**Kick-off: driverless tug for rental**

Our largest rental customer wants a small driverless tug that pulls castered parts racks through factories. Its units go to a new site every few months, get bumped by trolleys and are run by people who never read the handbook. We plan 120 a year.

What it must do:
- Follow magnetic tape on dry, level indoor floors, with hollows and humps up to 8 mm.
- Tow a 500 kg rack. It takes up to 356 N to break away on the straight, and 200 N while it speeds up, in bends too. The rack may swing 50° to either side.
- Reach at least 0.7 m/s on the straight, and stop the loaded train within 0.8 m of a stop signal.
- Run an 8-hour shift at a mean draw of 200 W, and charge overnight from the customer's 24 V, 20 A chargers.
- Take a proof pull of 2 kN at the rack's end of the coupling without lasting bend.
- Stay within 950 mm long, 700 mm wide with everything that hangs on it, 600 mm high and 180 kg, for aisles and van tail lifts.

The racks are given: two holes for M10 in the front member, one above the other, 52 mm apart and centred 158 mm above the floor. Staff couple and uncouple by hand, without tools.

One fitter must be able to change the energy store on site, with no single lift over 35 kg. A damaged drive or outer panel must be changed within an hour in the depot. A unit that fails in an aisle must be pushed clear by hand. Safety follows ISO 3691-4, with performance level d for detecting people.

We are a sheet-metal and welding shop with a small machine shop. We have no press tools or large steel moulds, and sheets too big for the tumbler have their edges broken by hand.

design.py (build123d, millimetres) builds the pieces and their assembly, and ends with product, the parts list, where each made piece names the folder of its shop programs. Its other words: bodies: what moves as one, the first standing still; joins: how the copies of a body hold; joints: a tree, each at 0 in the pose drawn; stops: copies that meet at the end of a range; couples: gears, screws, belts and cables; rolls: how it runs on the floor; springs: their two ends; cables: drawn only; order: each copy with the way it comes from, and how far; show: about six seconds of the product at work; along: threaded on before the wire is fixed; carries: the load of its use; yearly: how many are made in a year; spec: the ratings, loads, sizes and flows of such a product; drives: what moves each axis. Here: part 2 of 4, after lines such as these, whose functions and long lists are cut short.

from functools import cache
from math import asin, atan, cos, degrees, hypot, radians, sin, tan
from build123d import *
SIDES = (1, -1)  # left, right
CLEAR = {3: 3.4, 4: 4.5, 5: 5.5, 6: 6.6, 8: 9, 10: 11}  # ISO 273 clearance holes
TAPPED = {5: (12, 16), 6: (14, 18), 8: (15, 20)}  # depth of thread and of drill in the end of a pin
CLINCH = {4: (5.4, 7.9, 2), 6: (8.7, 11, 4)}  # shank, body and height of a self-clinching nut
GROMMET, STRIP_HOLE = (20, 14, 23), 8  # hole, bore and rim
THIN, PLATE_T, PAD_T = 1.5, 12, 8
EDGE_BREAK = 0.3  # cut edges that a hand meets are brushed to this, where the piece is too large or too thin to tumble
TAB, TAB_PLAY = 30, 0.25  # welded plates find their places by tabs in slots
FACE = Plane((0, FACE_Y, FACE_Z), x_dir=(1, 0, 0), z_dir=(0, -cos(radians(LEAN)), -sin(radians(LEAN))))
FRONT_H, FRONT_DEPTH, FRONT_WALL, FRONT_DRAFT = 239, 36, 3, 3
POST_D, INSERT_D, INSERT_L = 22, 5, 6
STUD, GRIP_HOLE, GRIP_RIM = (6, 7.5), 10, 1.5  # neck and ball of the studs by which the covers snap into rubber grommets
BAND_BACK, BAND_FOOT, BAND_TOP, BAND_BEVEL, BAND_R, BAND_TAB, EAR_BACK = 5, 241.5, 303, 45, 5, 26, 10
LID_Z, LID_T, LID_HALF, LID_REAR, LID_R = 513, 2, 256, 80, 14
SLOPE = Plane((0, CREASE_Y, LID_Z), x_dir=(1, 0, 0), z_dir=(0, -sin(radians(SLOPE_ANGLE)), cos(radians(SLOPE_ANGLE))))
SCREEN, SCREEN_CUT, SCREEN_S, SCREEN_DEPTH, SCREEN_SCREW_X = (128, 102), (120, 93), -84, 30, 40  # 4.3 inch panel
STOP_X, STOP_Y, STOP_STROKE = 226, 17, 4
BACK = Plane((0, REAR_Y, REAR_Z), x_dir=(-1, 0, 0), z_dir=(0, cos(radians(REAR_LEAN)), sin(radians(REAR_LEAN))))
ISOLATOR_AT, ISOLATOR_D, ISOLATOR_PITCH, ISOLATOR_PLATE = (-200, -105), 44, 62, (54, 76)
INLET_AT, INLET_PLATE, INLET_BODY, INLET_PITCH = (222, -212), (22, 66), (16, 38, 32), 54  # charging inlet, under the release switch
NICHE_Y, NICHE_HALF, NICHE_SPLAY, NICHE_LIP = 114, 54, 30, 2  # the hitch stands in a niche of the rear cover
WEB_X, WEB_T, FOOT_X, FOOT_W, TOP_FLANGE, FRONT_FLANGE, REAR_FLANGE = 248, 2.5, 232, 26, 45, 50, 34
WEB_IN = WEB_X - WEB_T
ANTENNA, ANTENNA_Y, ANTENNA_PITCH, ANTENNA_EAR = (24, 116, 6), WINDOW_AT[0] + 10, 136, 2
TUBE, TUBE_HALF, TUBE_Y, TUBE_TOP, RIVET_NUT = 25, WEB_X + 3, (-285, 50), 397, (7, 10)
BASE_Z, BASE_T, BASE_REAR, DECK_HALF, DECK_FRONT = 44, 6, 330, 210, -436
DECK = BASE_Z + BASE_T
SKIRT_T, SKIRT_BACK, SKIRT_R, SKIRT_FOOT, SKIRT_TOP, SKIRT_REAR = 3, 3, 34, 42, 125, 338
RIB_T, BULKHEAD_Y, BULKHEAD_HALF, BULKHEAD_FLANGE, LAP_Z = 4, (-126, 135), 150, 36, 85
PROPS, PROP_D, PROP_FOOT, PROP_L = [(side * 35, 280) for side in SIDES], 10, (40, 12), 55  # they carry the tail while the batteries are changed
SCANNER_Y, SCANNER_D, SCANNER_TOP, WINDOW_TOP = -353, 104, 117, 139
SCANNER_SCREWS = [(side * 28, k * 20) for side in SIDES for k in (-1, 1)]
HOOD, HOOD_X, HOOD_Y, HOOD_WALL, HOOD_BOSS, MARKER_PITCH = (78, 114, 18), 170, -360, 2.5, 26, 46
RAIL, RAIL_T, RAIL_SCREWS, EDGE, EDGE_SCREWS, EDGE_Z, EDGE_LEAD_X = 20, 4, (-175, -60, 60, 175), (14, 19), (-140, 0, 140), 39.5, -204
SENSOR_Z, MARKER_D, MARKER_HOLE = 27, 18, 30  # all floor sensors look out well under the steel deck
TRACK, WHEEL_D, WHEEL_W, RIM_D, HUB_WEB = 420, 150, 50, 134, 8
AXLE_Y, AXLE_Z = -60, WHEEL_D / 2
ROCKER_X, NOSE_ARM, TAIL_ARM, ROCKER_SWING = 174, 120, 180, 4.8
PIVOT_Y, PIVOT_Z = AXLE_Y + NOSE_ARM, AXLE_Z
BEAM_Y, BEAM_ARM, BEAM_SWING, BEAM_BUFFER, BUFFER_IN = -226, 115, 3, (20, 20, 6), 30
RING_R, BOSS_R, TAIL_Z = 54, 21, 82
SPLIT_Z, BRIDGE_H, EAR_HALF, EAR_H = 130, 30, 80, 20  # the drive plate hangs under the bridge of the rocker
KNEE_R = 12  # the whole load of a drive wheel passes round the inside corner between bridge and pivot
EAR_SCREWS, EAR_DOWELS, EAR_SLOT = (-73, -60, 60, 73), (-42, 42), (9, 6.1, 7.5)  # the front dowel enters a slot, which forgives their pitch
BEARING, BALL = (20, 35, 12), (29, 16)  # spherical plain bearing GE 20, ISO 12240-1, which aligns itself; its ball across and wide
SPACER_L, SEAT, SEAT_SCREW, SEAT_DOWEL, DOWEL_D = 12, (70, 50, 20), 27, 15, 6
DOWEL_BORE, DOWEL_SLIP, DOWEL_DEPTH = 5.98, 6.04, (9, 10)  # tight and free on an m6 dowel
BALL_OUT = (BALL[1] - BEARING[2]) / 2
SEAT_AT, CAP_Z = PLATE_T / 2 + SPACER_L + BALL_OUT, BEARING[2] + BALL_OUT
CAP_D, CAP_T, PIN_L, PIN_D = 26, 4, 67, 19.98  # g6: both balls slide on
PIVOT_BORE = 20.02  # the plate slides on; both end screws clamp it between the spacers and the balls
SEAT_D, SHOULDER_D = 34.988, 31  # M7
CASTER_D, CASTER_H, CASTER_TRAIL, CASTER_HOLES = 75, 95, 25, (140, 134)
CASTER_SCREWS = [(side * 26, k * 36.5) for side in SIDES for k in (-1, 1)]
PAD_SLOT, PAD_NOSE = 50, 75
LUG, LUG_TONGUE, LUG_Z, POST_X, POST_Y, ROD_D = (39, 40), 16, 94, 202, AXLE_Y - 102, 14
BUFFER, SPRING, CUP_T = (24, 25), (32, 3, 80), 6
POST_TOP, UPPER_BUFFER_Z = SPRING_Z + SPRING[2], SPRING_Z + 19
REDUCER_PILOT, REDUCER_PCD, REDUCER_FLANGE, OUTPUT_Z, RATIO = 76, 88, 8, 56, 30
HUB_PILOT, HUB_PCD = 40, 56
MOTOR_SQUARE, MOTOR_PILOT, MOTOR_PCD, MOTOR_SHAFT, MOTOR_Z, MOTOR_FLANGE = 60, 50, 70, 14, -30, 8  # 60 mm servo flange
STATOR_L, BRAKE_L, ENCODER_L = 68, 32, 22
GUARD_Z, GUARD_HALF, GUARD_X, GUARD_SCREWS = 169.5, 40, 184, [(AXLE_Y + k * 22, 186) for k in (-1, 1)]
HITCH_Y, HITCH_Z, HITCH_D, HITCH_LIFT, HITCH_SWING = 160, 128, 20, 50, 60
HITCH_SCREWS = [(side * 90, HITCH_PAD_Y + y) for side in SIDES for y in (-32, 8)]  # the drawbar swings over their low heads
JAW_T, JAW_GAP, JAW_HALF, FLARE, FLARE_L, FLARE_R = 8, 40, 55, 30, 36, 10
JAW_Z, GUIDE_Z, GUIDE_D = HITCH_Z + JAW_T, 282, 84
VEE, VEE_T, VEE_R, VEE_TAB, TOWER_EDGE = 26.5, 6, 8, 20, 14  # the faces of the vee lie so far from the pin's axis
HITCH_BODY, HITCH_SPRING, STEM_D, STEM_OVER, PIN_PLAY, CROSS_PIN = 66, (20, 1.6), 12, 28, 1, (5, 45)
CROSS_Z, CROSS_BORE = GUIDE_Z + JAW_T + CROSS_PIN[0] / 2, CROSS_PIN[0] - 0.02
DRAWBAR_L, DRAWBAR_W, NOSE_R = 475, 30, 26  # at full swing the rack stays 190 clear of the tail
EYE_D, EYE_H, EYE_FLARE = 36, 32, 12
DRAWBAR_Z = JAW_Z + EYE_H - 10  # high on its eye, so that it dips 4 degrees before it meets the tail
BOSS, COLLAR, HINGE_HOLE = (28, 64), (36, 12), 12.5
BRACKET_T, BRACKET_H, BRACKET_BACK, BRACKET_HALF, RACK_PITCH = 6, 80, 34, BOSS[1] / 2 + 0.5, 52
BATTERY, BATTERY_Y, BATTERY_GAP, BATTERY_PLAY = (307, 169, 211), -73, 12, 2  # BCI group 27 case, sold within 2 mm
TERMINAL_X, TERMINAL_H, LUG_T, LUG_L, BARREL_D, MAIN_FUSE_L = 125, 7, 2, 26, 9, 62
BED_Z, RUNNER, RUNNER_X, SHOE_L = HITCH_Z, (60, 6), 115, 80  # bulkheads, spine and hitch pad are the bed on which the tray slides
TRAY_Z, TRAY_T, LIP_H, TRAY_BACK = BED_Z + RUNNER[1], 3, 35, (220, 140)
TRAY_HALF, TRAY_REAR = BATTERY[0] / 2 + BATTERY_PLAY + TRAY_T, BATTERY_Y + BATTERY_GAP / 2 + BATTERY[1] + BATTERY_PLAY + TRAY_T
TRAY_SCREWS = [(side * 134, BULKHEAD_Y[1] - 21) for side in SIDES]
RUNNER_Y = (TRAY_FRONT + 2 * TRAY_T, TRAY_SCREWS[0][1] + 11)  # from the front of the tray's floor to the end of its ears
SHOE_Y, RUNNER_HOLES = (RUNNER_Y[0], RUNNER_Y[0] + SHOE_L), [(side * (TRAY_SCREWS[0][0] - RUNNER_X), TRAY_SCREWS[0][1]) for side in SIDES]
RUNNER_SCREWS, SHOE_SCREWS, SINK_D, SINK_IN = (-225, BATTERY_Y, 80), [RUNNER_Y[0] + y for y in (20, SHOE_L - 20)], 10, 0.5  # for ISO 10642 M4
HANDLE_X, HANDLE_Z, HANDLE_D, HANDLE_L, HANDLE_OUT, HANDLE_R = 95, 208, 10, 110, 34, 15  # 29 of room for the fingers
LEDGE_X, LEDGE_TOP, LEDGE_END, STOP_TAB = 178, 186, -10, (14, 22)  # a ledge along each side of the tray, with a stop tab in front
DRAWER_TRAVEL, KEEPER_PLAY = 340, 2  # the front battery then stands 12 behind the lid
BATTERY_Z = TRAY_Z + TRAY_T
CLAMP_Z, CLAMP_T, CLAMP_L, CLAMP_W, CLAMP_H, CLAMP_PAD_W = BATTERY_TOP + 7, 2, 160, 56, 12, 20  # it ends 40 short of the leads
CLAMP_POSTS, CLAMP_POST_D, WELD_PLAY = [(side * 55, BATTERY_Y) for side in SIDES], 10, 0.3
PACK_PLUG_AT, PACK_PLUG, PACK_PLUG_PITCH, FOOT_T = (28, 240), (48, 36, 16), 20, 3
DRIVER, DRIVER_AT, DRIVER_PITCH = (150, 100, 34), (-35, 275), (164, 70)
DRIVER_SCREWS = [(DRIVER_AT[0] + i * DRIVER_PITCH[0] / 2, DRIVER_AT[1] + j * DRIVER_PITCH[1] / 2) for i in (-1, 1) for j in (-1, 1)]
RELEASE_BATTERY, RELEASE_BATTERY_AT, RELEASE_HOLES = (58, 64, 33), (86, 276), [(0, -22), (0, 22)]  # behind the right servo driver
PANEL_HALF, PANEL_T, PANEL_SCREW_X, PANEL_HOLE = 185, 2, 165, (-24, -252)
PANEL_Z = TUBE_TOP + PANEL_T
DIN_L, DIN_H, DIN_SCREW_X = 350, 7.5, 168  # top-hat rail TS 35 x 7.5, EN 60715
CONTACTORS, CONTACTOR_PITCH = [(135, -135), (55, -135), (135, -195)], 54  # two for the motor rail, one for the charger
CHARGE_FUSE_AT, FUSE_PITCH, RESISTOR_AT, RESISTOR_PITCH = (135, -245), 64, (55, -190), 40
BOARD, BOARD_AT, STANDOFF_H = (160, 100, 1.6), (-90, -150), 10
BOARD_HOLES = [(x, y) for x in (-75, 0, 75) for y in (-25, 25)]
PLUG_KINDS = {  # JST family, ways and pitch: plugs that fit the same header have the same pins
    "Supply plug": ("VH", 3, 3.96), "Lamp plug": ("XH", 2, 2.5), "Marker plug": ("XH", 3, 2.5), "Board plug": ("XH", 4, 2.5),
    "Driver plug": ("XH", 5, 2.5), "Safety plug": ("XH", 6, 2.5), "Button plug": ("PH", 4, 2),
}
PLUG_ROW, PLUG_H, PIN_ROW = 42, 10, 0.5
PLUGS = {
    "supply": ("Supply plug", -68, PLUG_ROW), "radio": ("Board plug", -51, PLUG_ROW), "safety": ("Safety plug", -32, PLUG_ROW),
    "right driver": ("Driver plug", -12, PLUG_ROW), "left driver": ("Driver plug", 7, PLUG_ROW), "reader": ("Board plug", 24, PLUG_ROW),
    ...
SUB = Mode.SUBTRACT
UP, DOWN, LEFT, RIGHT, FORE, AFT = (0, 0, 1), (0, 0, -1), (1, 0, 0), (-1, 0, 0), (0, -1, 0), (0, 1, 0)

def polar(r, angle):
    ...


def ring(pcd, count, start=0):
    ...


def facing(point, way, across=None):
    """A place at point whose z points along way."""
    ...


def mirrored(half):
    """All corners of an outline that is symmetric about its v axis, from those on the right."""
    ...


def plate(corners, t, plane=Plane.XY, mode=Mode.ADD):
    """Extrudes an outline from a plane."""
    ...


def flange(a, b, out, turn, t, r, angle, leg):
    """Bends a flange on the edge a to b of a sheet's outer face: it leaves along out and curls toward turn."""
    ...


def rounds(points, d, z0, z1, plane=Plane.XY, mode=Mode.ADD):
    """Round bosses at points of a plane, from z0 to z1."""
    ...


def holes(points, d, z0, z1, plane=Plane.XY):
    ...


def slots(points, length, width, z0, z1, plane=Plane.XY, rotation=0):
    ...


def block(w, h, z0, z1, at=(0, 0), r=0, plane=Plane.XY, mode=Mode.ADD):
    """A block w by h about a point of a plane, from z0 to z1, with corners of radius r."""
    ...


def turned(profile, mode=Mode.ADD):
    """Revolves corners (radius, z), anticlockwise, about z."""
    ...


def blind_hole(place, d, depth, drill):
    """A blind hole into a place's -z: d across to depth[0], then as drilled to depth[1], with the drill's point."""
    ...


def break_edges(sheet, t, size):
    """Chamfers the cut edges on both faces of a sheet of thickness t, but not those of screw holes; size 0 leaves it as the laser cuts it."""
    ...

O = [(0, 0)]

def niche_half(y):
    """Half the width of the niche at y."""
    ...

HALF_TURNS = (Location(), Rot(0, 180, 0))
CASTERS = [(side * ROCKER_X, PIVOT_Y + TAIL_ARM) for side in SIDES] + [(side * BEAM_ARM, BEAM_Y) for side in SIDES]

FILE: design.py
def make_wheel_guard():
    edge, low = WEB_IN - 2 * THIN, GUARD_Z - THIN
    with BuildPart() as guard:
        block(edge - GUARD_X, 2 * GUARD_HALF, low, GUARD_Z, ((edge + GUARD_X) / 2, 0))
        flange((edge, 6 - GUARD_HALF, low), (edge, GUARD_HALF - 6, low), LEFT, UP, THIN, THIN, 90, 24)
        for k in (-1, 1):
            flange((GUARD_X, k * GUARD_HALF, GUARD_Z), (edge, k * GUARD_HALF, GUARD_Z), (0, k, 0), DOWN, THIN, THIN, 45, 12)
        holes([(y - AXLE_Y, z) for y, z in GUARD_SCREWS], CLINCH[4][0], WEB_IN - THIN, WEB_IN, Plane.YZ)
    return guard.part


TRAY_END = Plane((0, TRAY_REAR, 0), x_dir=RIGHT, z_dir=AFT)
PACK_SOCKET = facing((TRAY_HALF, *PACK_PLUG_AT), LEFT, FORE)
PACK_SCREWS = [PACK_SOCKET * Pos(k * PACK_PLUG_PITCH / 2, 0) for k in (-1, 1)]
RUNNER_FIXINGS = [(side * RUNNER_X, y) for side in SIDES for y in RUNNER_SCREWS] + [(0, y) for y in SHOE_SCREWS]


def make_battery_tray():
    """A drawer for both batteries: its back carries two handles, a cheek on the left their socket, and each side a ledge that ends in a stop tab.

    With hitch and rear cover off, both props down, the plug pulled and two screws out of its ears, it slides out onto the tail.
    Its ledges pass under the keepers, and at the stop the middle of the pack lies 40 short of the hitch pad's end.
    The clamp then comes off, and the batteries are lifted out one by one.
    """
    bend, (back, high), (front, ear), (y, z) = 2 * TRAY_T, TRAY_BACK, RUNNER_Y, PACK_PLUG_AT
    half, rear, under = TRAY_HALF - bend, TRAY_REAR - bend, LEDGE_TOP - TRAY_T
    tab = BULKHEAD_Y[1] - BEAM_BUFFER[1] - DRAWER_TRAVEL + TRAY_T
    wall, cheek = Plane.YZ.offset(TRAY_HALF - TRAY_T), z + PACK_PLUG[1] / 2 + 2
    with BuildPart() as tray:
        flange((half, front + 8, TRAY_Z), (half, rear - 4, TRAY_Z), LEFT, UP, TRAY_T, TRAY_T, 90, LIP_H - bend)
        plate([(tab, TRAY_Z + LIP_H), (LEDGE_END, TRAY_Z + LIP_H), (LEDGE_END, LEDGE_TOP - bend), (tab, LEDGE_TOP - bend)], TRAY_T, wall)
        flange((TRAY_HALF - TRAY_T, tab, LEDGE_TOP - bend), (TRAY_HALF - TRAY_T, LEDGE_END, LEDGE_TOP - bend), UP, LEFT, TRAY_T, TRAY_T, 90, LEDGE_X - TRAY_HALF - TRAY_T)
        flange((LEDGE_X - STOP_TAB[0], tab, under), (LEDGE_X, tab, under), FORE, UP, TRAY_T, TRAY_T, 90, STOP_TAB[1] - TRAY_T)
        mirror(about=Plane.YZ)
        plate(mirrored([(half, front, 4), (half, ear, 4), (back / 2 + 5, ear, 4), (back / 2 + 5, rear - 4, 2), (back / 2, rear - 4, 2), (back / 2, rear)]), TRAY_T, Plane.XY.offset(TRAY_Z))
        flange((8 - half, front, TRAY_Z), (half - 8, front, TRAY_Z), FORE, UP, TRAY_T, TRAY_T, 90, LIP_H - bend)
        flange((-back / 2, rear, TRAY_Z), (back / 2, rear, TRAY_Z), AFT, UP, TRAY_T, TRAY_T, 90, high - bend)
        plate([(y - 22, TRAY_Z + LIP_H), (y + 50, TRAY_Z + LIP_H), (y + 30, cheek, 5), (y - 22, cheek, 5)], TRAY_T, wall)  # the socket hides its edge from the leads
        holes([(side * HANDLE_X, HANDLE_Z + k * HANDLE_L / 2) for side in SIDES for k in (-1, 1)], HANDLE_D + WELD_PLAY, -TRAY_T, 0, TRAY_END)
        for screw in PACK_SCREWS:
            holes(O, 4, -TRAY_T, 0, Plane(screw))
        holes(CLAMP_POSTS, CLAMP_POST_D + WELD_PLAY, TRAY_Z, BATTERY_Z)
        holes(RUNNER_FIXINGS, 4, TRAY_Z, BATTERY_Z)
        holes(TRAY_SCREWS, CLEAR[6], TRAY_Z, BATTERY_Z)
    return tray.part


def make_tray_handle():
    """A bow of round bar, whose ends are welded into the tray's back; z = 0 is that back's outer face."""
    half = HANDLE_L / 2
    with BuildPart() as handle:
        with BuildLine(Plane.XZ) as bow:
            FilletPolyline((-half, -TRAY_T), (-half, HANDLE_OUT), (half, HANDLE_OUT), (half, -TRAY_T), radius=HANDLE_R)
        with BuildSketch(Plane((-half, 0, -TRAY_T))):
            Circle(HANDLE_D / 2)
        sweep(path=bow.wire())
    return handle.part


def glide(front, rear, screws, more=()):
    """A strip under the tray, bevelled at both ends, with its screws sunk below the sliding face, which is z = 0."""
    w, t = RUNNER
    with BuildPart() as strip:
        plate([(front + t, 0), (rear - t, 0), (rear, t), (front, t)], w, Plane.YZ.offset(-w / 2))
        with Locations(*[Pos(0, y) * Rot(180, 0, 0) for y in screws]):
            CounterSinkHole(CLEAR[4] / 2, SINK_D / 2, t, 90)
        for at in more:
            holes([at], CLEAR[6], 0, t)
    return strip.part


def make_tray_runner():
    """Runs on under the tray's ear, where the tray's screw goes through it; it has that hole for either side."""
    return glide(*RUNNER_Y, RUNNER_SCREWS, RUNNER_HOLES)


def make_tray_shoe():
    """Carries the tray's nose on the spine once the runners have left the front bulkhead."""
    return glide(*SHOE_Y, SHOE_SCREWS)


def make_clamp_post():
    """Welded into the tray's floor, between the batteries; the clamp is screwed down on its end."""
    r, length = CLAMP_POST_D / 2, CLAMP_Z - TRAY_Z
    with BuildPart() as post:
        turned([(0, 0), (r - 0.5, 0), (r, 0.5), (r, length - 0.5), (r - 0.5, length), (0, length)])
        blind_hole(Pos(0, 0, length), 5, TAPPED[5], 4.2)
    return post.part


def make_battery_clamp():
    """A short channel over the edges of both batteries: it squeezes its foam pads until it lies on both posts, and no lead passes under it."""
    with BuildPart() as clamp:
        block(CLAMP_L, CLAMP_W, 0, CLAMP_T)
        for k in (-1, 1):
            flange((-CLAMP_L / 2, k * CLAMP_W / 2, 0), (CLAMP_L / 2, k * CLAMP_W / 2, 0), (0, k, 0), UP, CLAMP_T, CLAMP_T, 90, CLAMP_H - 2 * CLAMP_T)
        holes([(x, 0) for x, _ in CLAMP_POSTS], CLEAR[5], 0, CLAMP_T)
    return clamp.part


PANEL_SCREWS = [(side * PANEL_SCREW_X, y) for side in SIDES for y in TUBE_Y]
STANDOFFS = [(BOARD_AT[0] + x, BOARD_AT[1] + y) for x, y in BOARD_HOLES]
RAIL_FIXINGS = [(side * DIN_SCREW_X, 0) for side in SIDES]
UNIT_PITCHES = [*((at, CONTACTOR_PITCH) for at in CONTACTORS), (CHARGE_FUSE_AT, FUSE_PITCH), (RESISTOR_AT, RESISTOR_PITCH)]
UNIT_SCREWS = [(x + k * pitch / 2, y) for (x, y), pitch in UNIT_PITCHES for k in (-1, 1)]


def make_control_panel():
    """Lies on both cross tubes, under the lid."""
    front, rear, edge = TUBE_Y[0] - TUBE / 2, TUBE_Y[1] + TUBE / 2, PANEL_HALF - 2 * PANEL_T
    with BuildPart() as panel:
        block(2 * edge, rear - front, TUBE_TOP, PANEL_Z, (0, (front + rear) / 2), 4)
        for side in SIDES:
            flange((side * edge, front + TUBE + 3, PANEL_Z), (side * edge, rear - TUBE - 3, PANEL_Z), (side, 0, 0), DOWN, PANEL_T, PANEL_T, 90, 11)
        holes(PANEL_SCREWS, CLEAR[5], TUBE_TOP, PANEL_Z)
        holes(STANDOFFS, 4.2, TUBE_TOP, PANEL_Z)
        holes(RAIL_FIXINGS + UNIT_SCREWS, CLINCH[4][0], TUBE_TOP, PANEL_Z)
        holes([PANEL_HOLE], GROMMET[0], TUBE_TOP, PANEL_Z)
    return panel.part


def make_control_board():
    kind, x, y = PLUGS["supply"]
    with BuildPart() as board:
        block(*BOARD[:2], 0, BOARD[2], r=3)
        holes(BOARD_HOLES, 3.2, 0, BOARD[2])
        holes([(x + k * PLUG_KINDS[kind][2], y + PIN_ROW) for k in (-1, 0, 1)], 1.7, 0, BOARD[2])
    return board.part


# ---------------------------------------------------------------- running gear

PAD_TOP = CASTER_H + PAD_T


def tail(arm):
    """From under a pivot out to the pad of a caster that stands so far from it, and back over the pivot."""
    low, high = TAIL_Z - PIVOT_Z, PAD_TOP + 4 - PIVOT_Z
    return [(BOSS_R * 0.6, -BOSS_R, 16), (BOSS_R + 18, low, 10), (arm - PAD_SLOT, low, 2), (arm - PAD_SLOT, high, 2), (BOSS_R, high + 5, 30)]


def make_rocker():
    """Drawn about its pivot: x runs to the rear caster, y up. Its bridge spans the drive, and a notch in its nose takes the spring's lug."""
    x, seat, gap = -NOSE_ARM, SPLIT_Z - PIVOT_Z, EAR_HALF + 4
    post, lug, top = POST_Y - PIVOT_Y, LUG_Z - PIVOT_Z, seat + BRIDGE_H
    nose, knee = post - LUG[1] / 2 - 2, x + EAR_HALF + 2 + KNEE_R
    with BuildPart() as rocker:
        plate([
            (nose, lug - 4, 4), (x - gap, lug - 4, 4), (x - gap, seat, 2), (knee, seat, KNEE_R), (knee, 0, 10), (-BOSS_R * 0.6, -BOSS_R, 16), *tail(TAIL_ARM),
            (0, top, 20), (x - gap - 12, top, 20), (nose, seat - 5, 10),
        ], PLATE_T, Plane.XY.offset(-PLATE_T / 2))
        block(LUG_TONGUE + TAB_PLAY, 2 * PAD_T, -PLATE_T, PLATE_T, (post, lug), mode=SUB)
        holes(O, PIVOT_BORE, -PLATE_T, PLATE_T)
        for u in EAR_SCREWS:
            blind_hole(facing((x + u, seat, 0), FORE), 6, TAPPED[6], 5)
        front, rear = [facing((x + u, seat, 0), AFT, LEFT) for u in EAR_DOWELS]
        slots(O, *EAR_SLOT[:2], 0, EAR_SLOT[2], Plane(front))
        blind_hole(rear * Rot(180, 0, 0), DOWEL_SLIP, DOWEL_DEPTH, DOWEL_SLIP)
        with Locations(rear):
            Cone(DOWEL_SLIP / 2 + 0.5, DOWEL_SLIP / 2, 0.5, align=(Align.CENTER, Align.CENTER, Align.MIN), mode=SUB)
    return rocker.part


def make_drive_plate():
    """Drawn about the axle, with the reducer's side up; four screws from below free it, with motor, reducer and wheel on it."""
    top, r, face = SPLIT_Z - AXLE_Z, REDUCER_PILOT / 2, PLATE_T / 2
    with BuildPart() as carrier:
        plate(mirrored([(RING_R - 6, 0), (RING_R - 6, top - EAR_H, 2), (EAR_HALF, top - EAR_H, 1), (EAR_HALF, top)]), PLATE_T, Plane.XY.offset(-face))
        rounds(O, 2 * RING_R, -face, face)
        turned([(0, -face), (r, -face), (r, face - 0.5), (r + 0.5, face), (0, face)], SUB)
        holes(ring(REDUCER_PCD, 6), 5, -face, face)
        holes([(u, 0) for u in EAR_SCREWS], CLEAR[6], -top, EAR_H - top, Plane.XZ)
        for u in EAR_DOWELS:
            blind_hole(facing((u, top, 0), AFT), DOWEL_BORE, DOWEL_DEPTH, 5.8)
    return carrier.part


def make_front_beam():
    with BuildPart() as beam:
        plate(mirrored(tail(BEAM_ARM)), PLATE_T, Plane.XY.offset(-PLATE_T / 2))
        holes(O, PIVOT_BORE, -PLATE_T, PLATE_T)
    return beam.part


def make_caster_pad():
    """Its slot slips over the tail of a rocker or of the beam, where it is welded; on the beam it carries a buffer."""
    lap = PLATE_T / 2 + 0.1
    with BuildPart() as pad:
        plate(mirrored([(lap, -PAD_SLOT), (lap, -PAD_NOSE), (20, -PAD_NOSE, 4), (38, -PAD_SLOT, 10), (38, PAD_SLOT, 6)]), PAD_T)
        holes(CASTER_SCREWS, 8, 0, PAD_T)
        holes([(0, -BUFFER_IN)], 6, 0, PAD_T)
    return pad.part


def make_spring_lug():
    w, h, tongue = POST_X - ROCKER_X - PLATE_T / 2, LUG[1] / 2, LUG_TONGUE / 2
    with BuildPart() as lug:
        plate([(-w - PLATE_T, tongue), (-w - PLATE_T, -tongue), (-w, -tongue), (-w, -h), (LUG[0] - w, -h, 8), (LUG[0] - w, h, 8), (-w, h), (-w, tongue)], PAD_T)
        slots(O, ROD_D + 8, ROD_D + 2, 0, PAD_T, rotation=90)
    return lug.part


def make_pivot_pin():
    r, end = PIN_D / 2, PIN_L / 2
    with BuildPart() as pin:
        turned([(0, -end), (r - 0.5, -end), (r, 1 - end), (r, end - 1), (r - 0.5, end), (0, end)])
        for turn in HALF_TURNS:
            blind_hole(turn * Pos(0, 0, end), 8, TAPPED[8], 6.8)
    return pin.part


def make_pivot_spacer():
    r = BEARING[0] / 2 + 0.1
    with BuildPart() as spacer:
        turned([(r, 0), (15.5, 0), (16, 0.5), (16, SPACER_L - 5), (CAP_D / 2, SPACER_L - 2), (CAP_D / 2, SPACER_L), (r, SPACER_L)])
    return spacer.part


def make_pivot_cap():
    with BuildPart() as cap:
        turned([(CLEAR[8] / 2, 0), (CAP_D / 2, 0), (CAP_D / 2, CAP_T - 0.5), (CAP_D / 2 - 0.5, CAP_T), (CLEAR[8] / 2, CAP_T)])
    return cap.part


def make_bearing_seat():
    """Drawn about its bore, which opens toward z = 0; it stands on its -y face."""
    w, h, t = SEAT
    foot, r = DECK - PIVOT_Z, SEAT_D / 2
    with BuildPart() as seat:
        block(w, h, 0, t, (0, foot + h / 2))
        turned([(0, 0), (r + 0.5, 0), (r, 0.5), (r, BEARING[2]), (SHOULDER_D / 2, BEARING[2]), (SHOULDER_D / 2, t), (0, t)], SUB)
        for side in SIDES:
            blind_hole(facing((side * SEAT_SCREW, foot, t / 2), FORE), 8, (13, 18), 6.8)
        blind_hole(facing((SEAT_DOWEL, foot, t / 2), FORE), DOWEL_BORE, DOWEL_DEPTH, 5.8)
    return seat.part


def make_spring_post():
    r, length = ROD_D / 2, POST_TOP - DECK
    with BuildPart() as post:
        turned([(0, 0), (r - 0.5, 0), (r, 0.5), (r, length - 0.5), (r - 0.5, length), (0, length)])
        blind_hole(Rot(180, 0, 0), 8, TAPPED[8], 6.8)
        blind_hole(Pos(0, 0, length), 8, TAPPED[8], 6.8)
    return post.part


def make_spring_cup():
    """Seats the spring and guides it; its end backs the upper buffer."""
    bore, guide, drop = ROD_D / 2 + 0.25, BUFFER[0] / 2, UPPER_BUFFER_Z + BUFFER[1] - POST_TOP
    with BuildPart() as cup:
        turned([
            (CLEAR[8] / 2, 0), (bore, 0), (bore, drop), (guide - 0.5, drop), (guide, drop + 0.5), (guide, 0),
            (SPRING[0] / 2 + 2, 0), (SPRING[0] / 2 + 2, CUP_T - 1), (SPRING[0] / 2 + 1, CUP_T), (CLEAR[8] / 2, CUP_T),
        ])
    return cup.part


def tube_part(outer, inner, z0, z1):
    with BuildPart() as tube:
        rounds(O, outer, z0, z1)
        holes(O, inner, z0, z1)
    return tube.part


def make_rocker_spring():
    return tube_part(SPRING[0], SPRING[0] - 2 * SPRING[1], 0, SPRING[2])


HUB_IN = OUTPUT_Z + HUB_WEB + 3 - WHEEL_W


def make_wheel_hub():
    """A cup over the reducer; z = 0 is the face that bears on the output flange."""
    r, low, high, cup = RIM_D / 2, HUB_IN - OUTPUT_Z, HUB_WEB + 3, RIM_D / 2 - 6
    with BuildPart() as hub:
        turned([
            (HUB_PILOT / 2 + 0.5, 0), (cup, 0, 1), (cup, low + 1), (cup + 1, low), (r, low), (r, high), (cup - 2, high), (cup - 5, HUB_WEB),
            (HUB_PILOT / 2, HUB_WEB), (HUB_PILOT / 2, 0.5),
        ])
        holes(ring(HUB_PCD, 6), CLEAR[6], 0, HUB_WEB)
    return hub.part


def make_wheel_tread():
    low, high, r, middle = HUB_IN - OUTPUT_Z, HUB_WEB + 3, WHEEL_D / 2, HUB_IN - OUTPUT_Z + WHEEL_W / 2
    with BuildPart() as tread:
        turned([(RIM_D / 2, low), (r - 0.5, low, 3), (r, middle), (r - 0.5, high, 3), (RIM_D / 2, high)])
    return tread.part


# ---------------------------------------------------------------- hitch; drawn about the pin

VEE_TURN = Rot(0, 0, 45)  # the back is drawn with its legs along x and y
VEE_TIP = (VEE * cos(radians(HITCH_SWING - 45)) - DRAWBAR_W / 2) / sin(radians(HITCH_SWING - 45))


def on_vee(along, out):
    """x and y of a point so far along the left leg of the vee, and so far out from the pin's axis."""
    return tuple((VEE_TURN * Pos(along, -out)).position)[:2]


def vee_slots():
    for w, h, at in ((VEE_TAB, VEE_T, (0, -VEE - VEE_T / 2)), (VEE_T, VEE_TAB, (-VEE - VEE_T / 2, 0))):
        block(w + TAB_PLAY, h + TAB_PLAY, 0, JAW_T, at, plane=Plane(VEE_TURN), mode=SUB)


def make_clevis_foot():
    """The lower jaw: its front is the floor of the niche, and it runs out over the tail and ends in a ramp that lifts a low eye."""
    (x, first), (_, last) = HITCH_SCREWS[:2]
    front, knee = NICHE_Y + 3, SKIRT_REAR + 2 - HITCH_Y
    corners = [(niche_half(front) - 4, front, 6), (niche_half(first - 10) - 4, first - 10, 20), (x + 16, last + 16, 10), (JAW_HALF, last + 36, 20)]
    with BuildPart() as foot:
        plate(mirrored([*((u, y - HITCH_Y, r) for u, y, r in corners), (JAW_HALF, knee)]), JAW_T)
        flange((-JAW_HALF, knee, JAW_T), (JAW_HALF, knee, JAW_T), AFT, DOWN, JAW_T, FLARE_R, FLARE, FLARE_L)
        fillet(foot.edges().filter_by(lambda e: abs(e.length - JAW_T) < 1e-3).group_by(Axis.Y)[-1], 10)
        vee_slots()
        holes([(x, y - HITCH_Y) for x, y in HITCH_SCREWS], CLEAR[10], 0, JAW_T)
        holes(O, HITCH_D + PIN_PLAY, 0, JAW_T)
    return foot.part


def make_clevis_back():
    """A vee that centres the drawbar's nose under the pin; its tips end the swing, its shoulders carry the jaw, and its horns hold the pin up."""
    root, top, tongue = VEE_R - VEE, GUIDE_Z - JAW_Z, VEE_TAB / 2
    horn = top + JAW_T + HITCH_LIFT - 2
    leg = [
        (root, 0), (-tongue, 0), (-tongue, 1 - JAW_T), (tongue, 1 - JAW_T), (tongue, 0), (VEE_TIP, 0), (VEE_TIP, JAW_GAP), (TOWER_EDGE, JAW_GAP),
        (TOWER_EDGE, top), (tongue, top), (tongue, horn, 2), (-tongue, horn, 2), (-tongue, top), (root, top),
    ]
    with BuildPart() as back:
        plate(leg, VEE_T, Plane.XZ.offset(VEE))
        plate(leg, VEE_T, Plane.YZ.offset(-VEE - VEE_T))
        flange((root, -VEE - VEE_T, 0), (root, -VEE - VEE_T, top), RIGHT, AFT, VEE_T, VEE_R, 90, 1)
    return back.part


def make_clevis_jaw():
    """The upper jaw, flared to lead a high eye down."""
    inside, step, knee = VEE - TAB_PLAY / 2, TOWER_EDGE + TAB_PLAY / 2, 50
    half = [on_vee(step, inside), on_vee(step, VEE + 2 * VEE_T), (JAW_HALF, 2, 10), (JAW_HALF, knee)]
    with BuildPart() as jaw:
        plate([(*on_vee(-inside, inside), VEE_R + 1), *mirrored(half)], JAW_T)
        flange((-JAW_HALF, knee, 0), (JAW_HALF, knee, 0), AFT, UP, JAW_T, FLARE_R, FLARE, FLARE_L)
        fillet(jaw.edges().filter_by(lambda e: abs(e.length - JAW_T) < 1e-3).group_by(Axis.Y)[-1], 10)
        holes(O, HITCH_D + PIN_PLAY, 0, JAW_T)
    return jaw.part


def make_clevis_guide():
    with BuildPart() as guide:
        block(GUIDE_D, GUIDE_D, 0, JAW_T, r=GUIDE_D / 2 - 6)
        vee_slots()
        holes(O, STEM_D + PIN_PLAY, 0, JAW_T)
    return guide.part

def make_hitch_pin():
    """The step under its stem meets the guide when it is lifted; turned there, its cross pin rests on a horn and leaves both hands free."""
    r, stem, stop, top = HITCH_D / 2, STEM_D / 2, GUIDE_Z - HITCH_Z - HITCH_LIFT, GUIDE_Z + JAW_T + STEM_OVER - HITCH_Z
    with BuildPart() as pin:
        turned([
            (0, 0), (r - 2, 0), (r, 3), (r, HITCH_BODY), (stem + 1.5, HITCH_BODY, 0.6), (stem + 1.5, stop), (stem, stop), (stem, top - 0.5), (stem - 0.5, top), (0, top),
        ])
        blind_hole(Pos(0, 0, top), 6, TAPPED[6], 5)
        holes([(0, CROSS_Z - HITCH_Z)], CROSS_BORE, -stem - 1, stem + 1, Plane.XZ)
    return pin.part


def make_hitch_spring():
    return tube_part(HITCH_SPRING[0], HITCH_SPRING[0] - 2 * HITCH_SPRING[1], 0, GUIDE_Z - HITCH_Z - HITCH_BODY)


def make_drawbar(edge_break=EDGE_BREAK):
    """Its round nose seats in the vee; the notch in its far end takes the collar of the boss."""
    half, end, notch = DRAWBAR_W / 2, DRAWBAR_L - BOSS[0] / 2, (COLLAR[1] + TAB_PLAY) / 2
    with BuildPart() as bar:
        plate(mirrored([(half, 0), (half, end - 70, 60), (half + 10, end - 20, 60), (half + 10, end), (notch, end), (notch, DRAWBAR_L - COLLAR[0] / 2)]), PLATE_T)
        rounds(O, 2 * NOSE_R, 0, PLATE_T)
        fillet(bar.edges().filter_by(Axis.Z).filter_by(lambda e: 0 < e.center().Y < NOSE_R), 10)
        holes(O, EYE_D + 0.4, 0, PLATE_T)
        break_edges(bar, PLATE_T, edge_break)
    return bar.part


def make_drawbar_eye():
    """Its bore flares both ways from a waist and its ends are rounded, so that the drawbar pitches and rolls on the pin."""
    r, waist, land = EYE_D / 2, (HITCH_D + PIN_PLAY) / 2, 2
    mouth = waist + (EYE_H - land) / 2 * tan(radians(EYE_FLARE))
    with BuildPart() as eye:
        turned([(mouth, 0), (r, 0, 3), (r, EYE_H, 3), (mouth, EYE_H), (waist, (EYE_H + land) / 2), (waist, (EYE_H - land) / 2)])
    return eye.part


def make_drawbar_boss():
    """The knuckle of the hinge at the rack, which lets the drawbar follow ramps, and fold up."""
    r, end, collar, bore = BOSS[0] / 2, BOSS[1] / 2, COLLAR[1] / 2, HINGE_HOLE / 2
    with BuildPart() as boss:
        turned([
            (bore, -end), (r - 1, -end), (r, 1 - end), (r, -collar), (COLLAR[0] / 2, -collar),
            (COLLAR[0] / 2, collar), (r, collar), (r, end - 1), (r - 1, end), (bore, end),
        ])
    return boss.part


def make_rack_bracket():
    """Drawn about its hinge; two M10 bolts hold its back on the front member of the rack."""
    half, h, root = BRACKET_HALF - VEE_R, BRACKET_H / 2, BRACKET_BACK - VEE_R
    with BuildPart() as bracket:
        block(2 * half, BRACKET_H, -BRACKET_BACK - BRACKET_T, -BRACKET_BACK, plane=Plane.XZ)
        for side in SIDES:
            flange((side * half, BRACKET_BACK + BRACKET_T, -h), (side * half, BRACKET_BACK + BRACKET_T, h), (side, 0, 0), FORE, BRACKET_T, VEE_R, 90, root + 22)
        fillet(bracket.edges().filter_by(Axis.X).group_by(Axis.Y)[0], 25)
        holes(O, HINGE_HOLE, -2 * BRACKET_HALF, 2 * BRACKET_HALF, Plane.YZ)
        holes([(0, k * RACK_PITCH / 2) for k in (-1, 1)], CLEAR[10], -BRACKET_BACK - BRACKET_T, -BRACKET_BACK, Plane.XZ)
    return bracket.part


# ---------------------------------------------------------------- bought: standard parts

CAP_HEAD = {3: (5.5, 2.5), 4: (7, 3), 5: (8.5, 4), 6: (10, 5), 8: (13, 6), 10: (16, 8), 12: (18, 10)}  # head and key
BUTTON_HEAD = {4: (7.6, 2.5), 5: (9.5, 3), 10: (17.5, 6)}
SUNK_HEAD = {4: (8.96, 2.5)}


def hexagon(across, z0, z1, mode=Mode.ADD):
    with BuildSketch(Plane.XY.offset(z0)) as flats:
        RegularPolygon(across / 2, 6, major_radius=False)
    extrude(flats.sketch, amount=z1 - z0, mode=mode)


@cache
def make_screw(standard, d, length):
    if standard == "ISO10642":
        return make_sunk_screw(d, length)
    (head, key), r = (CAP_HEAD if standard == "ISO4762" else BUTTON_HEAD)[d], d / 2
    high = d if standard == "ISO4762" else 0.55 * d
    crown = [(head / 2, 0.9 * d), (head / 2 - 0.1 * d, d)] if standard == "ISO4762" else [(head / 2, 0.08 * d), (head * 0.36, high, 0.25 * d)]
    with BuildPart() as screw:
        turned([(0, -length), (r - 0.1 * d, -length), (r, 0.1 * d - length), (r, 0), (head / 2, 0), *crown, (0, high)])
        hexagon(key, 0.45 * high, high, SUB)
    return screw.part


def make_sunk_screw(d, length):
    (head, key), r = SUNK_HEAD[d], d / 2
    with BuildPart() as screw:
        turned([(0, -length), (r - 0.1 * d, -length), (r, 0.1 * d - length), (r, r - head / 2), (head / 2, 0), (0, 0)])
        hexagon(key, -0.4 * d, 0, SUB)
    return screw.part


def make_nut(d, across, high):
    with BuildPart() as nut:
        hexagon(across, 0, high)
        holes(O, d, 0, high)
    return nut.part


def make_clinch_nut(d):
    shank, body, high = CLINCH[d]
    with BuildPart() as nut:
        turned([(d / 2, -0.9), (shank / 2, -0.9), (shank / 2, 0), (body / 2, 0), (body / 2, high), (d / 2, high)])
    return nut.part


def make_pin(d, z0, z1):
    with BuildPart() as pin:
        rounds(O, d, z0, z1)
        chamfer(pin.edges().filter_by(GeomType.CIRCLE), 0.6)
    return pin.part


def make_bearing_inner():
    with BuildPart() as inner:
        rounds(O, BEARING[1], -BALL_OUT, CAP_Z)
        with Locations((0, 0, BEARING[2] / 2)):
            Sphere(BALL[0] / 2, mode=Mode.INTERSECT)
        holes(O, BEARING[0], -BALL_OUT, CAP_Z)
    return inner.part


def make_bearing_outer():
    r, w = BEARING[1] / 2, BEARING[2]
    with BuildPart() as outer:
        turned([(0, 0), (r - 0.3, 0), (r, 0.3), (r, w - 0.3), (r - 0.3, w), (0, w)])
        with Locations((0, 0, w / 2)):
            Sphere(BALL[0] / 2 + 0.05, mode=SUB)
    return outer.part


def make_stud_buffer():
    d, high, stud = BEAM_BUFFER
    with BuildPart() as buffer:
        turned([(0, -PAD_T), (stud / 2, -PAD_T), (stud / 2, 0), (d / 2, 0), (d / 2, high, 1), (0, high)])
    return buffer.part


def make_tail_prop():
    """Drawn raised, with its collar locked against the base plate, whose underside is z = 0; a key in its spindle runs it down to the floor."""
    (d, high), r = PROP_FOOT, PROP_D / 2
    with BuildPart() as prop:
        turned([(0, -high), (d / 2, -high), (d / 2, 3 - high), (9, -4), (9, 0), (r, 0), (r, PROP_L - 1), (r - 1, PROP_L), (0, PROP_L)])
        hexagon(5, PROP_L - 6, PROP_L, SUB)
    return prop.part


GRIP_L = 2 * GRIP_RIM + WEB_T


def make_cover_stud():
    """z = 0 is the face of the pad that it is screwed into."""
    neck, ball = (d / 2 for d in STUD)
    with BuildPart() as stud:
        turned([(0, -GRIP_L - 6), (2, -GRIP_L - 6), (ball, -GRIP_L - 2, 3), (neck, -GRIP_L), (neck, 0), (2, 0), (2, INSERT_L - 0.5), (0, INSERT_L - 0.5)])
        hexagon(2.5, -GRIP_L - 6, -GRIP_L - 3, SUB)
    return stud.part


def make_cover_grommet():
    hole, bore = GRIP_HOLE / 2, STUD[0] / 2 - 0.1
    with BuildPart() as grommet:
        turned([
            (bore, -GRIP_L), (hole, -GRIP_L), (hole + 1, GRIP_RIM - GRIP_L), (hole, GRIP_RIM - GRIP_L),
            (hole, -GRIP_RIM), (hole + 2, -GRIP_RIM), (hole + 2, 0), (bore + 0.6, 0), (bore, -0.6),
        ])
    return grommet.part


def make_grommet(t):
    hole, bore, rim = (d / 2 for d in GROMMET)
    with BuildPart() as grommet:
        turned([(bore, -2, 1), (hole - 0.5, -2), (rim, 0), (hole, 0), (hole, t), (rim, t), (hole - 0.5, t + 2), (bore, t + 2, 1)])
    return grommet.part


def make_strip_grommet():
    r = STRIP_HOLE / 2 + 0.15
    with BuildPart() as grommet:
        turned([(2.2, -WEB_T), (r, -WEB_T), (r, 0), (r + 2, 0), (r + 2, 2), (2.2, 2)])
    return grommet.part


def make_knob():
    with BuildPart() as knob:
        turned([(0, -12), (3, -12), (3, 0), (9, 0), (8, 12, 4), (20, 18, 4), (20, 30, 6), (0, 30)])
    return knob.part


# ---------------------------------------------------------------- bought: drive; z = 0 is the drive plate's inner face

MOTOR_HOLES = ring(MOTOR_PCD, 4, 45)
BRAKE_Z = MOTOR_Z - STATOR_L
ENCODER_Z = BRAKE_Z - BRAKE_L
MOTOR_PLUGS = {"motor": BRAKE_Z + 24, "brake": ENCODER_Z + BRAKE_L / 2, "encoder": ENCODER_Z - ENCODER_L / 2}
MOTOR_PLUG_X = MOTOR_SQUARE / 2 + 14


def make_reducer_case():
    with BuildPart() as case:
        block(MOTOR_SQUARE, MOTOR_SQUARE, MOTOR_Z, -REDUCER_FLANGE, r=6)
        turned([(0, -REDUCER_FLANGE), (50, -REDUCER_FLANGE), (50, 0), (REDUCER_PILOT / 2 - 0.01, 0), (REDUCER_PILOT / 2 - 0.01, PLATE_T + 2), (37.5, PLATE_T + 3), (37.5, 49), (36.5, 50), (0, 50)])
        turned([(0, MOTOR_Z), (MOTOR_PILOT / 2, MOTOR_Z), (MOTOR_PILOT / 2, MOTOR_Z + 4), (14.05, MOTOR_Z + 4), (14.05, -6.1), (18.05, -6.1), (18.05, 0.1), (14.05, 0.1), (14.05, 6), (28.05, 6), (28.05, 36), (34.05, 36), (34.05, 50), (0, 50)], SUB)
        holes(ring(REDUCER_PCD, 6), CLEAR[5], -REDUCER_FLANGE, 0)
        holes(ring(REDUCER_PCD, 6), 9.5, -REDUCER_FLANGE, -REDUCER_FLANGE / 2)
        holes(MOTOR_HOLES, 5, MOTOR_Z, MOTOR_Z + 12)
    return case.part


def make_reducer_output():
    with BuildPart() as output:
        turned([(6.5, 6.1), (28, 6.1), (28, 36.1), (34, 36.1), (34, OUTPUT_Z), (HUB_PILOT / 2 - 0.02, OUTPUT_Z), (HUB_PILOT / 2 - 0.02, OUTPUT_Z + 4.5), (HUB_PILOT / 2 - 0.5, OUTPUT_Z + 5), (0, OUTPUT_Z + 5), (0, 25), (6.5, 25)])
        holes(ring(HUB_PCD, 6), 6, OUTPUT_Z - 12, OUTPUT_Z)
    return output.part


def make_reducer_input():
    with BuildPart() as sun:
        turned([(MOTOR_SHAFT / 2, MOTOR_Z + 5), (14, MOTOR_Z + 5), (14, -6), (18, -6), (18, 0), (14, 0), (14, 5.5), (6, 5.5), (6, 24), (0, 24), (0, 1), (MOTOR_SHAFT / 2, 1)])
        block(5, 6, MOTOR_Z + 5, 1, (0, 6.3), mode=SUB)
    return sun.part


def motor_section(z0, z1, lead):
    """A length of the motor's body, relieved at the corners for a key, with the keyed plug of its lead."""
    block(MOTOR_SQUARE, MOTOR_SQUARE, z0, z1)
    for x, y in MOTOR_HOLES:
        block(20, 20, z0, z1, (x * 1.2, y * 1.2), 5, mode=SUB)
    block(18, 16, MOTOR_PLUGS[lead] - 8, MOTOR_PLUGS[lead] + 8, (MOTOR_PLUG_X - 9, 0), 3)


def make_motor_stator():
    with BuildPart() as stator:
        motor_section(BRAKE_Z, MOTOR_Z - MOTOR_FLANGE, "motor")
        block(MOTOR_SQUARE, MOTOR_SQUARE, MOTOR_Z - MOTOR_FLANGE, MOTOR_Z, r=6)
        rounds(O, MOTOR_PILOT - 0.02, MOTOR_Z, MOTOR_Z + 3)
        holes(MOTOR_HOLES, CLEAR[5], MOTOR_Z - MOTOR_FLANGE, MOTOR_Z)
        holes(O, 15.1, BRAKE_Z, MOTOR_Z + 3)
        holes(O, 31, BRAKE_Z + 9.9, MOTOR_Z - 13.9)
    return stator.part


def make_motor_rotor():
    with BuildPart() as rotor:
        rounds(O, MOTOR_SHAFT, MOTOR_Z, 0)
        rounds(O, 15, BRAKE_Z, MOTOR_Z + 3)
        rounds(O, 30, BRAKE_Z + 10, MOTOR_Z - 14)  # magnets
        rounds(O, 10, ENCODER_Z - 13, BRAKE_Z)
        rounds(O, 42, ENCODER_Z + 8, ENCODER_Z + 12)  # brake disc
        rounds(O, 32, ENCODER_Z - 11, ENCODER_Z - 10)  # code disc
        block(5, 5, -22, -2, (0, 6.5))  # key DIN 6885 5 x 5 x 20
    return rotor.part


def make_motor_brake():
    with BuildPart() as brake:
        motor_section(ENCODER_Z, BRAKE_Z, "brake")
        holes(O, 12, ENCODER_Z, BRAKE_Z)
        holes(O, 44, ENCODER_Z + 7.8, ENCODER_Z + 12.2)
    return brake.part


def make_motor_encoder():
    with BuildPart() as encoder:
        motor_section(ENCODER_Z - ENCODER_L, ENCODER_Z, "encoder")
        holes(O, 12, ENCODER_Z - 15, ENCODER_Z)
        holes(O, 35, ENCODER_Z - 12, ENCODER_Z - 9)
    return encoder.part


def make_caster_plate():
    with BuildPart() as top:
        block(70, 95, CASTER_H - 4, CASTER_H, r=6)
        turned([(0, 77), (11, 77), (11, 79), (7, 79), (7, 84), (29, 84, 2), (29, CASTER_H - 4), (0, CASTER_H - 4)])
        holes(CASTER_SCREWS, CLEAR[8], CASTER_H - 4, CASTER_H)
    return top.part


def make_caster_fork():
    axle = (CASTER_TRAIL, CASTER_D / 2)
    with BuildPart() as fork:
        rounds(O, 56, 79.1, 83.9)
        holes(O, 14.1, 79, 84)
        for x in (-18.5, 15.5):
            plate([(-21, 80), (axle[0] - 8, axle[1] - 12, 10), (axle[0] + 17, axle[1] - 9, 10), (21, 80)], 3, Plane.YZ.offset(x))
        rounds([axle], 10, -19.2, 19.2, Plane.YZ)
    return fork.part


def make_caster_wheel():
    r = CASTER_D / 2
    with BuildPart() as wheel:
        turned([(5.05, -15.3), (12, -15.3), (14, -11), (r - 11, -11), (r - 9, -15), (r, -15, 4), (r, 15, 4), (r - 9, 15), (r - 11, 11), (14, 11), (12, 15.3), (5.05, 15.3)])
    return wheel.part


# ---------------------------------------------------------------- bought: electrics

TERMINALS, TERMINAL_DEPTH = [(side * TERMINAL_X, 0) for side in SIDES], 14
DIN_SIZE = {"radio": (30, 70, 60), "converter": (52, 90, 55), "safety": (68, 90, 62), "brakes": (22, 90, 62), "block": (36, 76, 48), "fuse": (12, 60, 46)}
STRIP_V, STRIP_W, STRIP_H, DRIVER_BASE = 35, 14, 10, 8  # a servo driver's terminal strips, and its base
DRIVER_HOLES = [(y - DRIVER_AT[0], z - DRIVER_AT[1]) for y, z in DRIVER_SCREWS]
CONTACTOR_H, FUSE_H, STOP_DEPTH, BUTTON_DEPTH, ISOLATOR_DEPTH, LAMP_DEPTH = 60, 26, 48, 28, 48, 12
RESISTOR_H, PLUG_OUT, COAX_Y, COAX_H = 16, 36, 7, 12
GUIDE, READER, MARKER, GLASS = (180, 25, BASE_Z - SENSOR_Z), (80, 60, BASE_Z - SENSOR_Z), (22, 58, 12), (112, 78)


def make_battery():
    w, length, h = BATTERY
    with BuildPart() as battery:
        block(w - 2, length - 2, 0, h - 25, r=6)
        chamfer(battery.faces().sort_by(Axis.Z)[0].edges(), 3)
        block(w, length, h - 25, h, r=7)
        for side in SIDES:
            block(20, 20, h, h + TERMINAL_H, (side * TERMINAL_X, 0), 2)
        holes(TERMINALS, 8, h + TERMINAL_H - TERMINAL_DEPTH, h + TERMINAL_H)
    return battery.part


def make_battery_lug():
    """Lies on a terminal, with its barrel toward +x."""
    with BuildPart() as lug:
        block(26, 16, 0, LUG_T, (4, 0), 6)
        rounds([(0, BARREL_D / 2 - 0.2)], BARREL_D, 15, LUG_L, Plane.YZ)
        holes(O, 8.4, 0, LUG_T)
    return lug.part


def make_main_fuse():
    """Its tab lies on the plus terminal, so that no lead is ahead of it; its lead leaves toward +x."""
    with BuildPart() as holder:
        block(26, 16, 0, LUG_T, (4, 0), 6)
        block(MAIN_FUSE_L - 15, 22, -TERMINAL_H, 11, ((MAIN_FUSE_L + 15) / 2, 0), 3)
        holes(O, 8.4, 0, LUG_T)
    return holder.part


def make_antenna():
    """A dipole in a flat plastic case; its ears lie on the frame's web, which is z = 0."""
    w, length, t = ANTENNA
    with BuildPart() as antenna:
        block(w, ANTENNA_PITCH + 12, 0, ANTENNA_EAR, r=5)
        block(w, length, ANTENNA_EAR, t, r=3)
        holes([(0, k * ANTENNA_PITCH / 2) for k in (-1, 1)], CLEAR[4], 0, ANTENNA_EAR)
    return antenna.part


def make_driver():
    w, h, t = DRIVER
    with BuildPart() as driver:
        block(DRIVER_PITCH[0] + 12, h, 0, DRIVER_BASE, r=3)
        block(w, h, DRIVER_BASE, t, r=2)
        for k in (-1, 1):
            block(w - 20, STRIP_W, t, t + STRIP_H, (0, k * STRIP_V))
        for k in range(-2, 3):
            block(w - 10, 3, t, t + 4, (0, k * 9))
        holes(DRIVER_HOLES, 4, 0, DRIVER_BASE)
    return driver.part


def make_din_rail():
    half = [(13.5, 0), (13.5, DIN_H - 1), (17.5, DIN_H - 1), (17.5, DIN_H), (12.5, DIN_H), (12.5, 1)]
    with BuildPart() as rail:
        plate(mirrored(half), DIN_L, Plane.YZ.offset(-DIN_L / 2))
        holes(RAIL_FIXINGS, CLEAR[4], 0, 1)
    return rail.part


def make_din_unit(kind):
    """A housing whose clip grips both lips of the rail."""
    w, length, high = DIN_SIZE[kind]
    with BuildPart() as unit:
        block(w, length, DIN_H, DIN_H + high, r=2)
        block(w + 1, length - 44, DIN_H + high - 2, DIN_H + high, mode=SUB)
        for k in (-1, 1):
            block(w - 6, 5, DIN_H - 3, DIN_H, (0, k * 20))
            block(w - 6, 3, DIN_H - 3, DIN_H - 1, (0, k * 16.5))
        if kind == "radio":
            rounds([(0, k * COAX_Y) for k in (-1, 1)], 9, DIN_H + high - 2, DIN_H + high + COAX_H)  # RP-SMA sockets, with the plugs of both antennas
    return unit.part


def make_contactor():
    with BuildPart() as contactor:
        block(CONTACTOR_PITCH + 12, 18, 0, FOOT_T, r=6)
        turned([(0, 0), (21, 0), (21, CONTACTOR_H - 10, 3), (0, CONTACTOR_H - 10)])
        rounds([(-11, 0), (11, 0)], 11, CONTACTOR_H - 10, CONTACTOR_H)
        holes([(k * CONTACTOR_PITCH / 2, 0) for k in (-1, 1)], CLEAR[4], 0, FOOT_T)
    return contactor.part


def make_fuse_holder():
    with BuildPart() as holder:
        block(FUSE_PITCH + 12, 26, 0, FOOT_T, r=4)
        block(FUSE_PITCH - 12, 26, FOOT_T, FUSE_H, r=4)
        holes([(k * FUSE_PITCH / 2, 0) for k in (-1, 1)], CLEAR[4], 0, FOOT_T)
    return holder.part


def make_resistor():
    with BuildPart() as resistor:
        block(RESISTOR_PITCH + 10, 16, 0, FOOT_T, r=2)
        block(RESISTOR_PITCH - 12, 16, FOOT_T, RESISTOR_H)
        holes([(k * RESISTOR_PITCH / 2, 0) for k in (-1, 1)], CLEAR[4], 0, FOOT_T)
    return resistor.part


def make_battery_socket():
    """The half of the battery connector that is screwed to the tray; the plug comes from -x."""
    length, w, t = PACK_PLUG
    with BuildPart() as socket:
        block(length, w, 0, t, r=2)
        block(18, w - 6, 3, t - 3, (-length / 2, 0), mode=SUB)
        screws = [(k * PACK_PLUG_PITCH / 2, 0) for k in (-1, 1)]
        holes(screws, CLEAR[4], 0, FOOT_T)
        holes(screws, 8, FOOT_T, t)
    return socket.part


def make_battery_plug():
    length, w, t = PACK_PLUG
    with BuildPart() as plug:
        block(PLUG_OUT, w, 0.5, t, (-(length + PLUG_OUT) / 2, 0), 2)
        block(18, w - 6, 3, t - 3, (-length / 2, 0))
    return plug.part


def make_board_plug(kind):
    family, ways, pitch = PLUG_KINDS[kind]
    more, deep = {"XH": (4.9, 5.8), "PH": (3.9, 4.5), "VH": (3.9, 8.5)}[family]
    length = (ways - 1) * pitch + more
    with BuildPart() as plug:
        block(length, deep, 0, PLUG_H - 3)
        block(length - 1.4, deep - 1.2, PLUG_H - 3, PLUG_H)
    return plug.part


def make_release_switch():
    with BuildPart() as switch:
        turned([(0, -STOP_DEPTH), (10.5, -STOP_DEPTH), (10.5, -14), (11, -14), (11, 0), (14.5, 0), (14.5, 8, 2), (0, 8)])
        block(7, 26, 8, 22, r=3)
    return switch.part


def make_isolator():
    with BuildPart() as isolator:
        block(*ISOLATOR_PLATE, 0, 4, r=10)
        rounds(O, ISOLATOR_D, -ISOLATOR_DEPTH, 8)
        block(10, 42, 8, 24, r=4)
        holes([(0, k * ISOLATOR_PITCH / 2) for k in (-1, 1)], CLEAR[4], 0, 4)
    return isolator.part


def make_screen():
    with BuildPart() as screen:
        block(*SCREEN, 0, 2, r=4)
        block(SCREEN_CUT[0] - 0.6, SCREEN_CUT[1] - 0.6, -SCREEN_DEPTH, 0, r=2)
        block(*GLASS, 1, 2, mode=SUB)
        holes([(side * SCREEN_SCREW_X, 0) for side in SIDES], 4, -SCREEN_DEPTH, 8 - SCREEN_DEPTH)
    return screen.part


def make_screen_glass():
    with BuildPart() as glass:
        block(*GLASS, 1, 1.8)
    return glass.part


def make_push_button():
    with BuildPart() as button:
        turned([(0, -BUTTON_DEPTH), (7, -BUTTON_DEPTH), (7, -14), (8, -14), (8, 0), (9, 0), (9, 0.8), (8, 1.5), (6.2, 1.5), (6, 0.8), (5.8, 1.5), (0, 1.5)])
    return button.part


def make_stop_switch():
    with BuildPart() as switch:
        turned([(0, -STOP_DEPTH), (10.5, -STOP_DEPTH), (10.5, -14), (11, -14), (11, 0), (12.5, 0), (12.5, 2), (6.05, 2), (6.05, -8), (7.05, -8), (7.05, -10 - STOP_STROKE), (0, -10 - STOP_STROKE)])
    return switch.part


def make_stop_mushroom():
    with BuildPart() as head:
        turned([(0, -10), (7, -10), (7, -8), (6, -8), (6, 2 + STOP_STROKE), (12.8, 2 + STOP_STROKE), (12.8, STOP_STROKE + 0.2), (14, STOP_STROKE + 1, 0.5), (14, 13, 3), (0, 15)])
    return head.part


def make_scanner():
    r = SCANNER_D / 2
    with BuildPart() as scanner:
        turned([(0, 0), (r - 4, 0), (r - 4, 5), (r, 5, 2), (r, SCANNER_TOP - DECK, 1), (0, SCANNER_TOP - DECK)])
        holes(SCANNER_SCREWS, 5, 0, 13)
        for angle in (-130, 165):  # caps on its service socket and its vent
            rounds(O, 11, r - 2, r + 3, Plane((0, 0, SCANNER_TOP - DECK - 12), z_dir=(*polar(1, angle), 0)))
    return scanner.part


def make_scanner_window():
    r, z0, z1 = SCANNER_D / 2, SCANNER_TOP - DECK, WINDOW_TOP - DECK
    with BuildPart() as window:
        turned([(0, z0), (r, z0), (r, z0 + 6, 2), (r - 12, z0 + 8), (r - 6, z1, 1), (0, z1)])
    return window.part


def make_scanner_lamp():
    r, z = SCANNER_D / 2, SCANNER_TOP - DECK
    with BuildPart() as lamp:
        block(20, 24, r - 3, r + 1, (0, z - 15), 3, Plane.XZ)
        block(7, 11, r - 3, r + 2.5, (0, z - 9.5), 3, Plane.XZ)  # lens
        holes(O, SCANNER_D, 0, z)
    return lamp.part


def make_contact_edge():
    depth, high = EDGE
    with BuildPart() as edge:
        plate([(-depth, -high / 2, 4), (0, -high / 2), (0, high / 2), (-depth, high / 2, 4)], 2 * DECK_HALF, Plane.YZ.offset(-DECK_HALF))
        holes([(x, 0) for x in EDGE_SCREWS], 4, 0, 8, Plane.XZ)
    return edge.part


def make_floor_sensor(size, pitch):
    with BuildPart() as sensor:
        block(*size[:2], -size[2], 0, r=3)
        holes([(side * pitch / 2, 0) for side in SIDES], CLEAR[4], -size[2], 0)
        holes([(side * pitch / 2, 0) for side in SIDES], 8, -size[2], 6 - size[2])
    return sensor.part


def make_marker_sensor():
    with BuildPart() as sensor:
        block(*MARKER[:2], 0, MARKER[2], r=2)
        rounds(O, MARKER_D, SENSOR_Z - DECK, 0)
        holes([(0, k * MARKER_PITCH / 2) for k in (-1, 1)], 4, 0, 8)
    return sensor.part


def make_module(w, h, t):
    with BuildPart() as module:
        block(w, h, 0, t, r=1)
    return module.part


def make_charging_inlet():
    """Sits on the right frame's rear flange, whose outer face is z = 0, with its pins sunk in a shroud."""
    w, h, depth = INLET_BODY
    with BuildPart() as inlet:
        block(*INLET_PLATE, 0, 4, r=5)
        block(w, h, -depth, 4, r=2)
        block(w - 4, h - 4, -18, 4, mode=SUB)
        rounds([(0, k * 9) for k in (-1, 1)], 6, -19, 0)
        holes([(0, k * INLET_PITCH / 2) for k in (-1, 1)], CLEAR[4], 0, 4)
    return inlet.part


def make_release_battery():
    """Lies on the right frame's web, which is z = 0."""
    w, h, t = RELEASE_BATTERY
    with BuildPart() as battery:
        block(w, h, 0, t, r=3)
        holes(RELEASE_HOLES, 4, 0, 8)
    return battery.part


# ---------------------------------------------------------------- places

FLIP = Rot(180, 0, 0)
HERE = Location()
OUTSIDES = [facing((side * WEB_X, 0, 0), (side, 0, 0), (0, side, 0)) for side in SIDES]
INSIDES = [facing((side * WEB_IN, 0, 0), (-side, 0, 0), (0, -side, 0)) for side in SIDES]
AXLES = [facing((side * (ROCKER_X - PLATE_T / 2), AXLE_Y, AXLE_Z), (side, 0, 0), AFT) for side in SIDES]
DRIVE_PLATES = [facing((side * ROCKER_X, AXLE_Y, AXLE_Z), (-side, 0, 0), (0, -side, 0)) for side in SIDES]
HUBS = [axle * Pos(0, 0, OUTPUT_Z) for axle in AXLES]
PADS = [Pos(*at) * Rot(0, 0, turn) for at, turn in zip(CASTERS, (0, 0, -90, 90))]
CASTER_AXLES = [facing((x, y + CASTER_TRAIL, CASTER_D / 2), LEFT) for x, y in CASTERS]
POSTS = [Pos(side * POST_X, POST_Y) for side in SIDES]
HITCH, KNUCKLE = Pos(0, HITCH_Y), Pos(0, HITCH_Y + DRAWBAR_L, DRAWBAR_Z)
HINGE_ENDS = [KNUCKLE * facing((side * (BRACKET_HALF + BRACKET_T), 0, 0), (side, 0, 0)) for side in SIDES]
FRONT_RIM = FACE.offset(-FRONT_DEPTH).location
BEHIND_BAND = FACE.offset(-BAND_BACK - THIN).location * Rot(0, 180, 0)
LID_SLOPE, REAR = SLOPE.location, BACK.location
STOPS = [Pos(side * STOP_X, STOP_Y, LID_Z) for side in SIDES]
HOODS = [Pos(side * HOOD_X, HOOD_Y, DECK) for side in SIDES]
SCANNER = Pos(0, SCANNER_Y, DECK)
DRIVERS = [inside * Pos(-side * DRIVER_AT[0], DRIVER_AT[1]) for side, inside in zip(SIDES, INSIDES)]
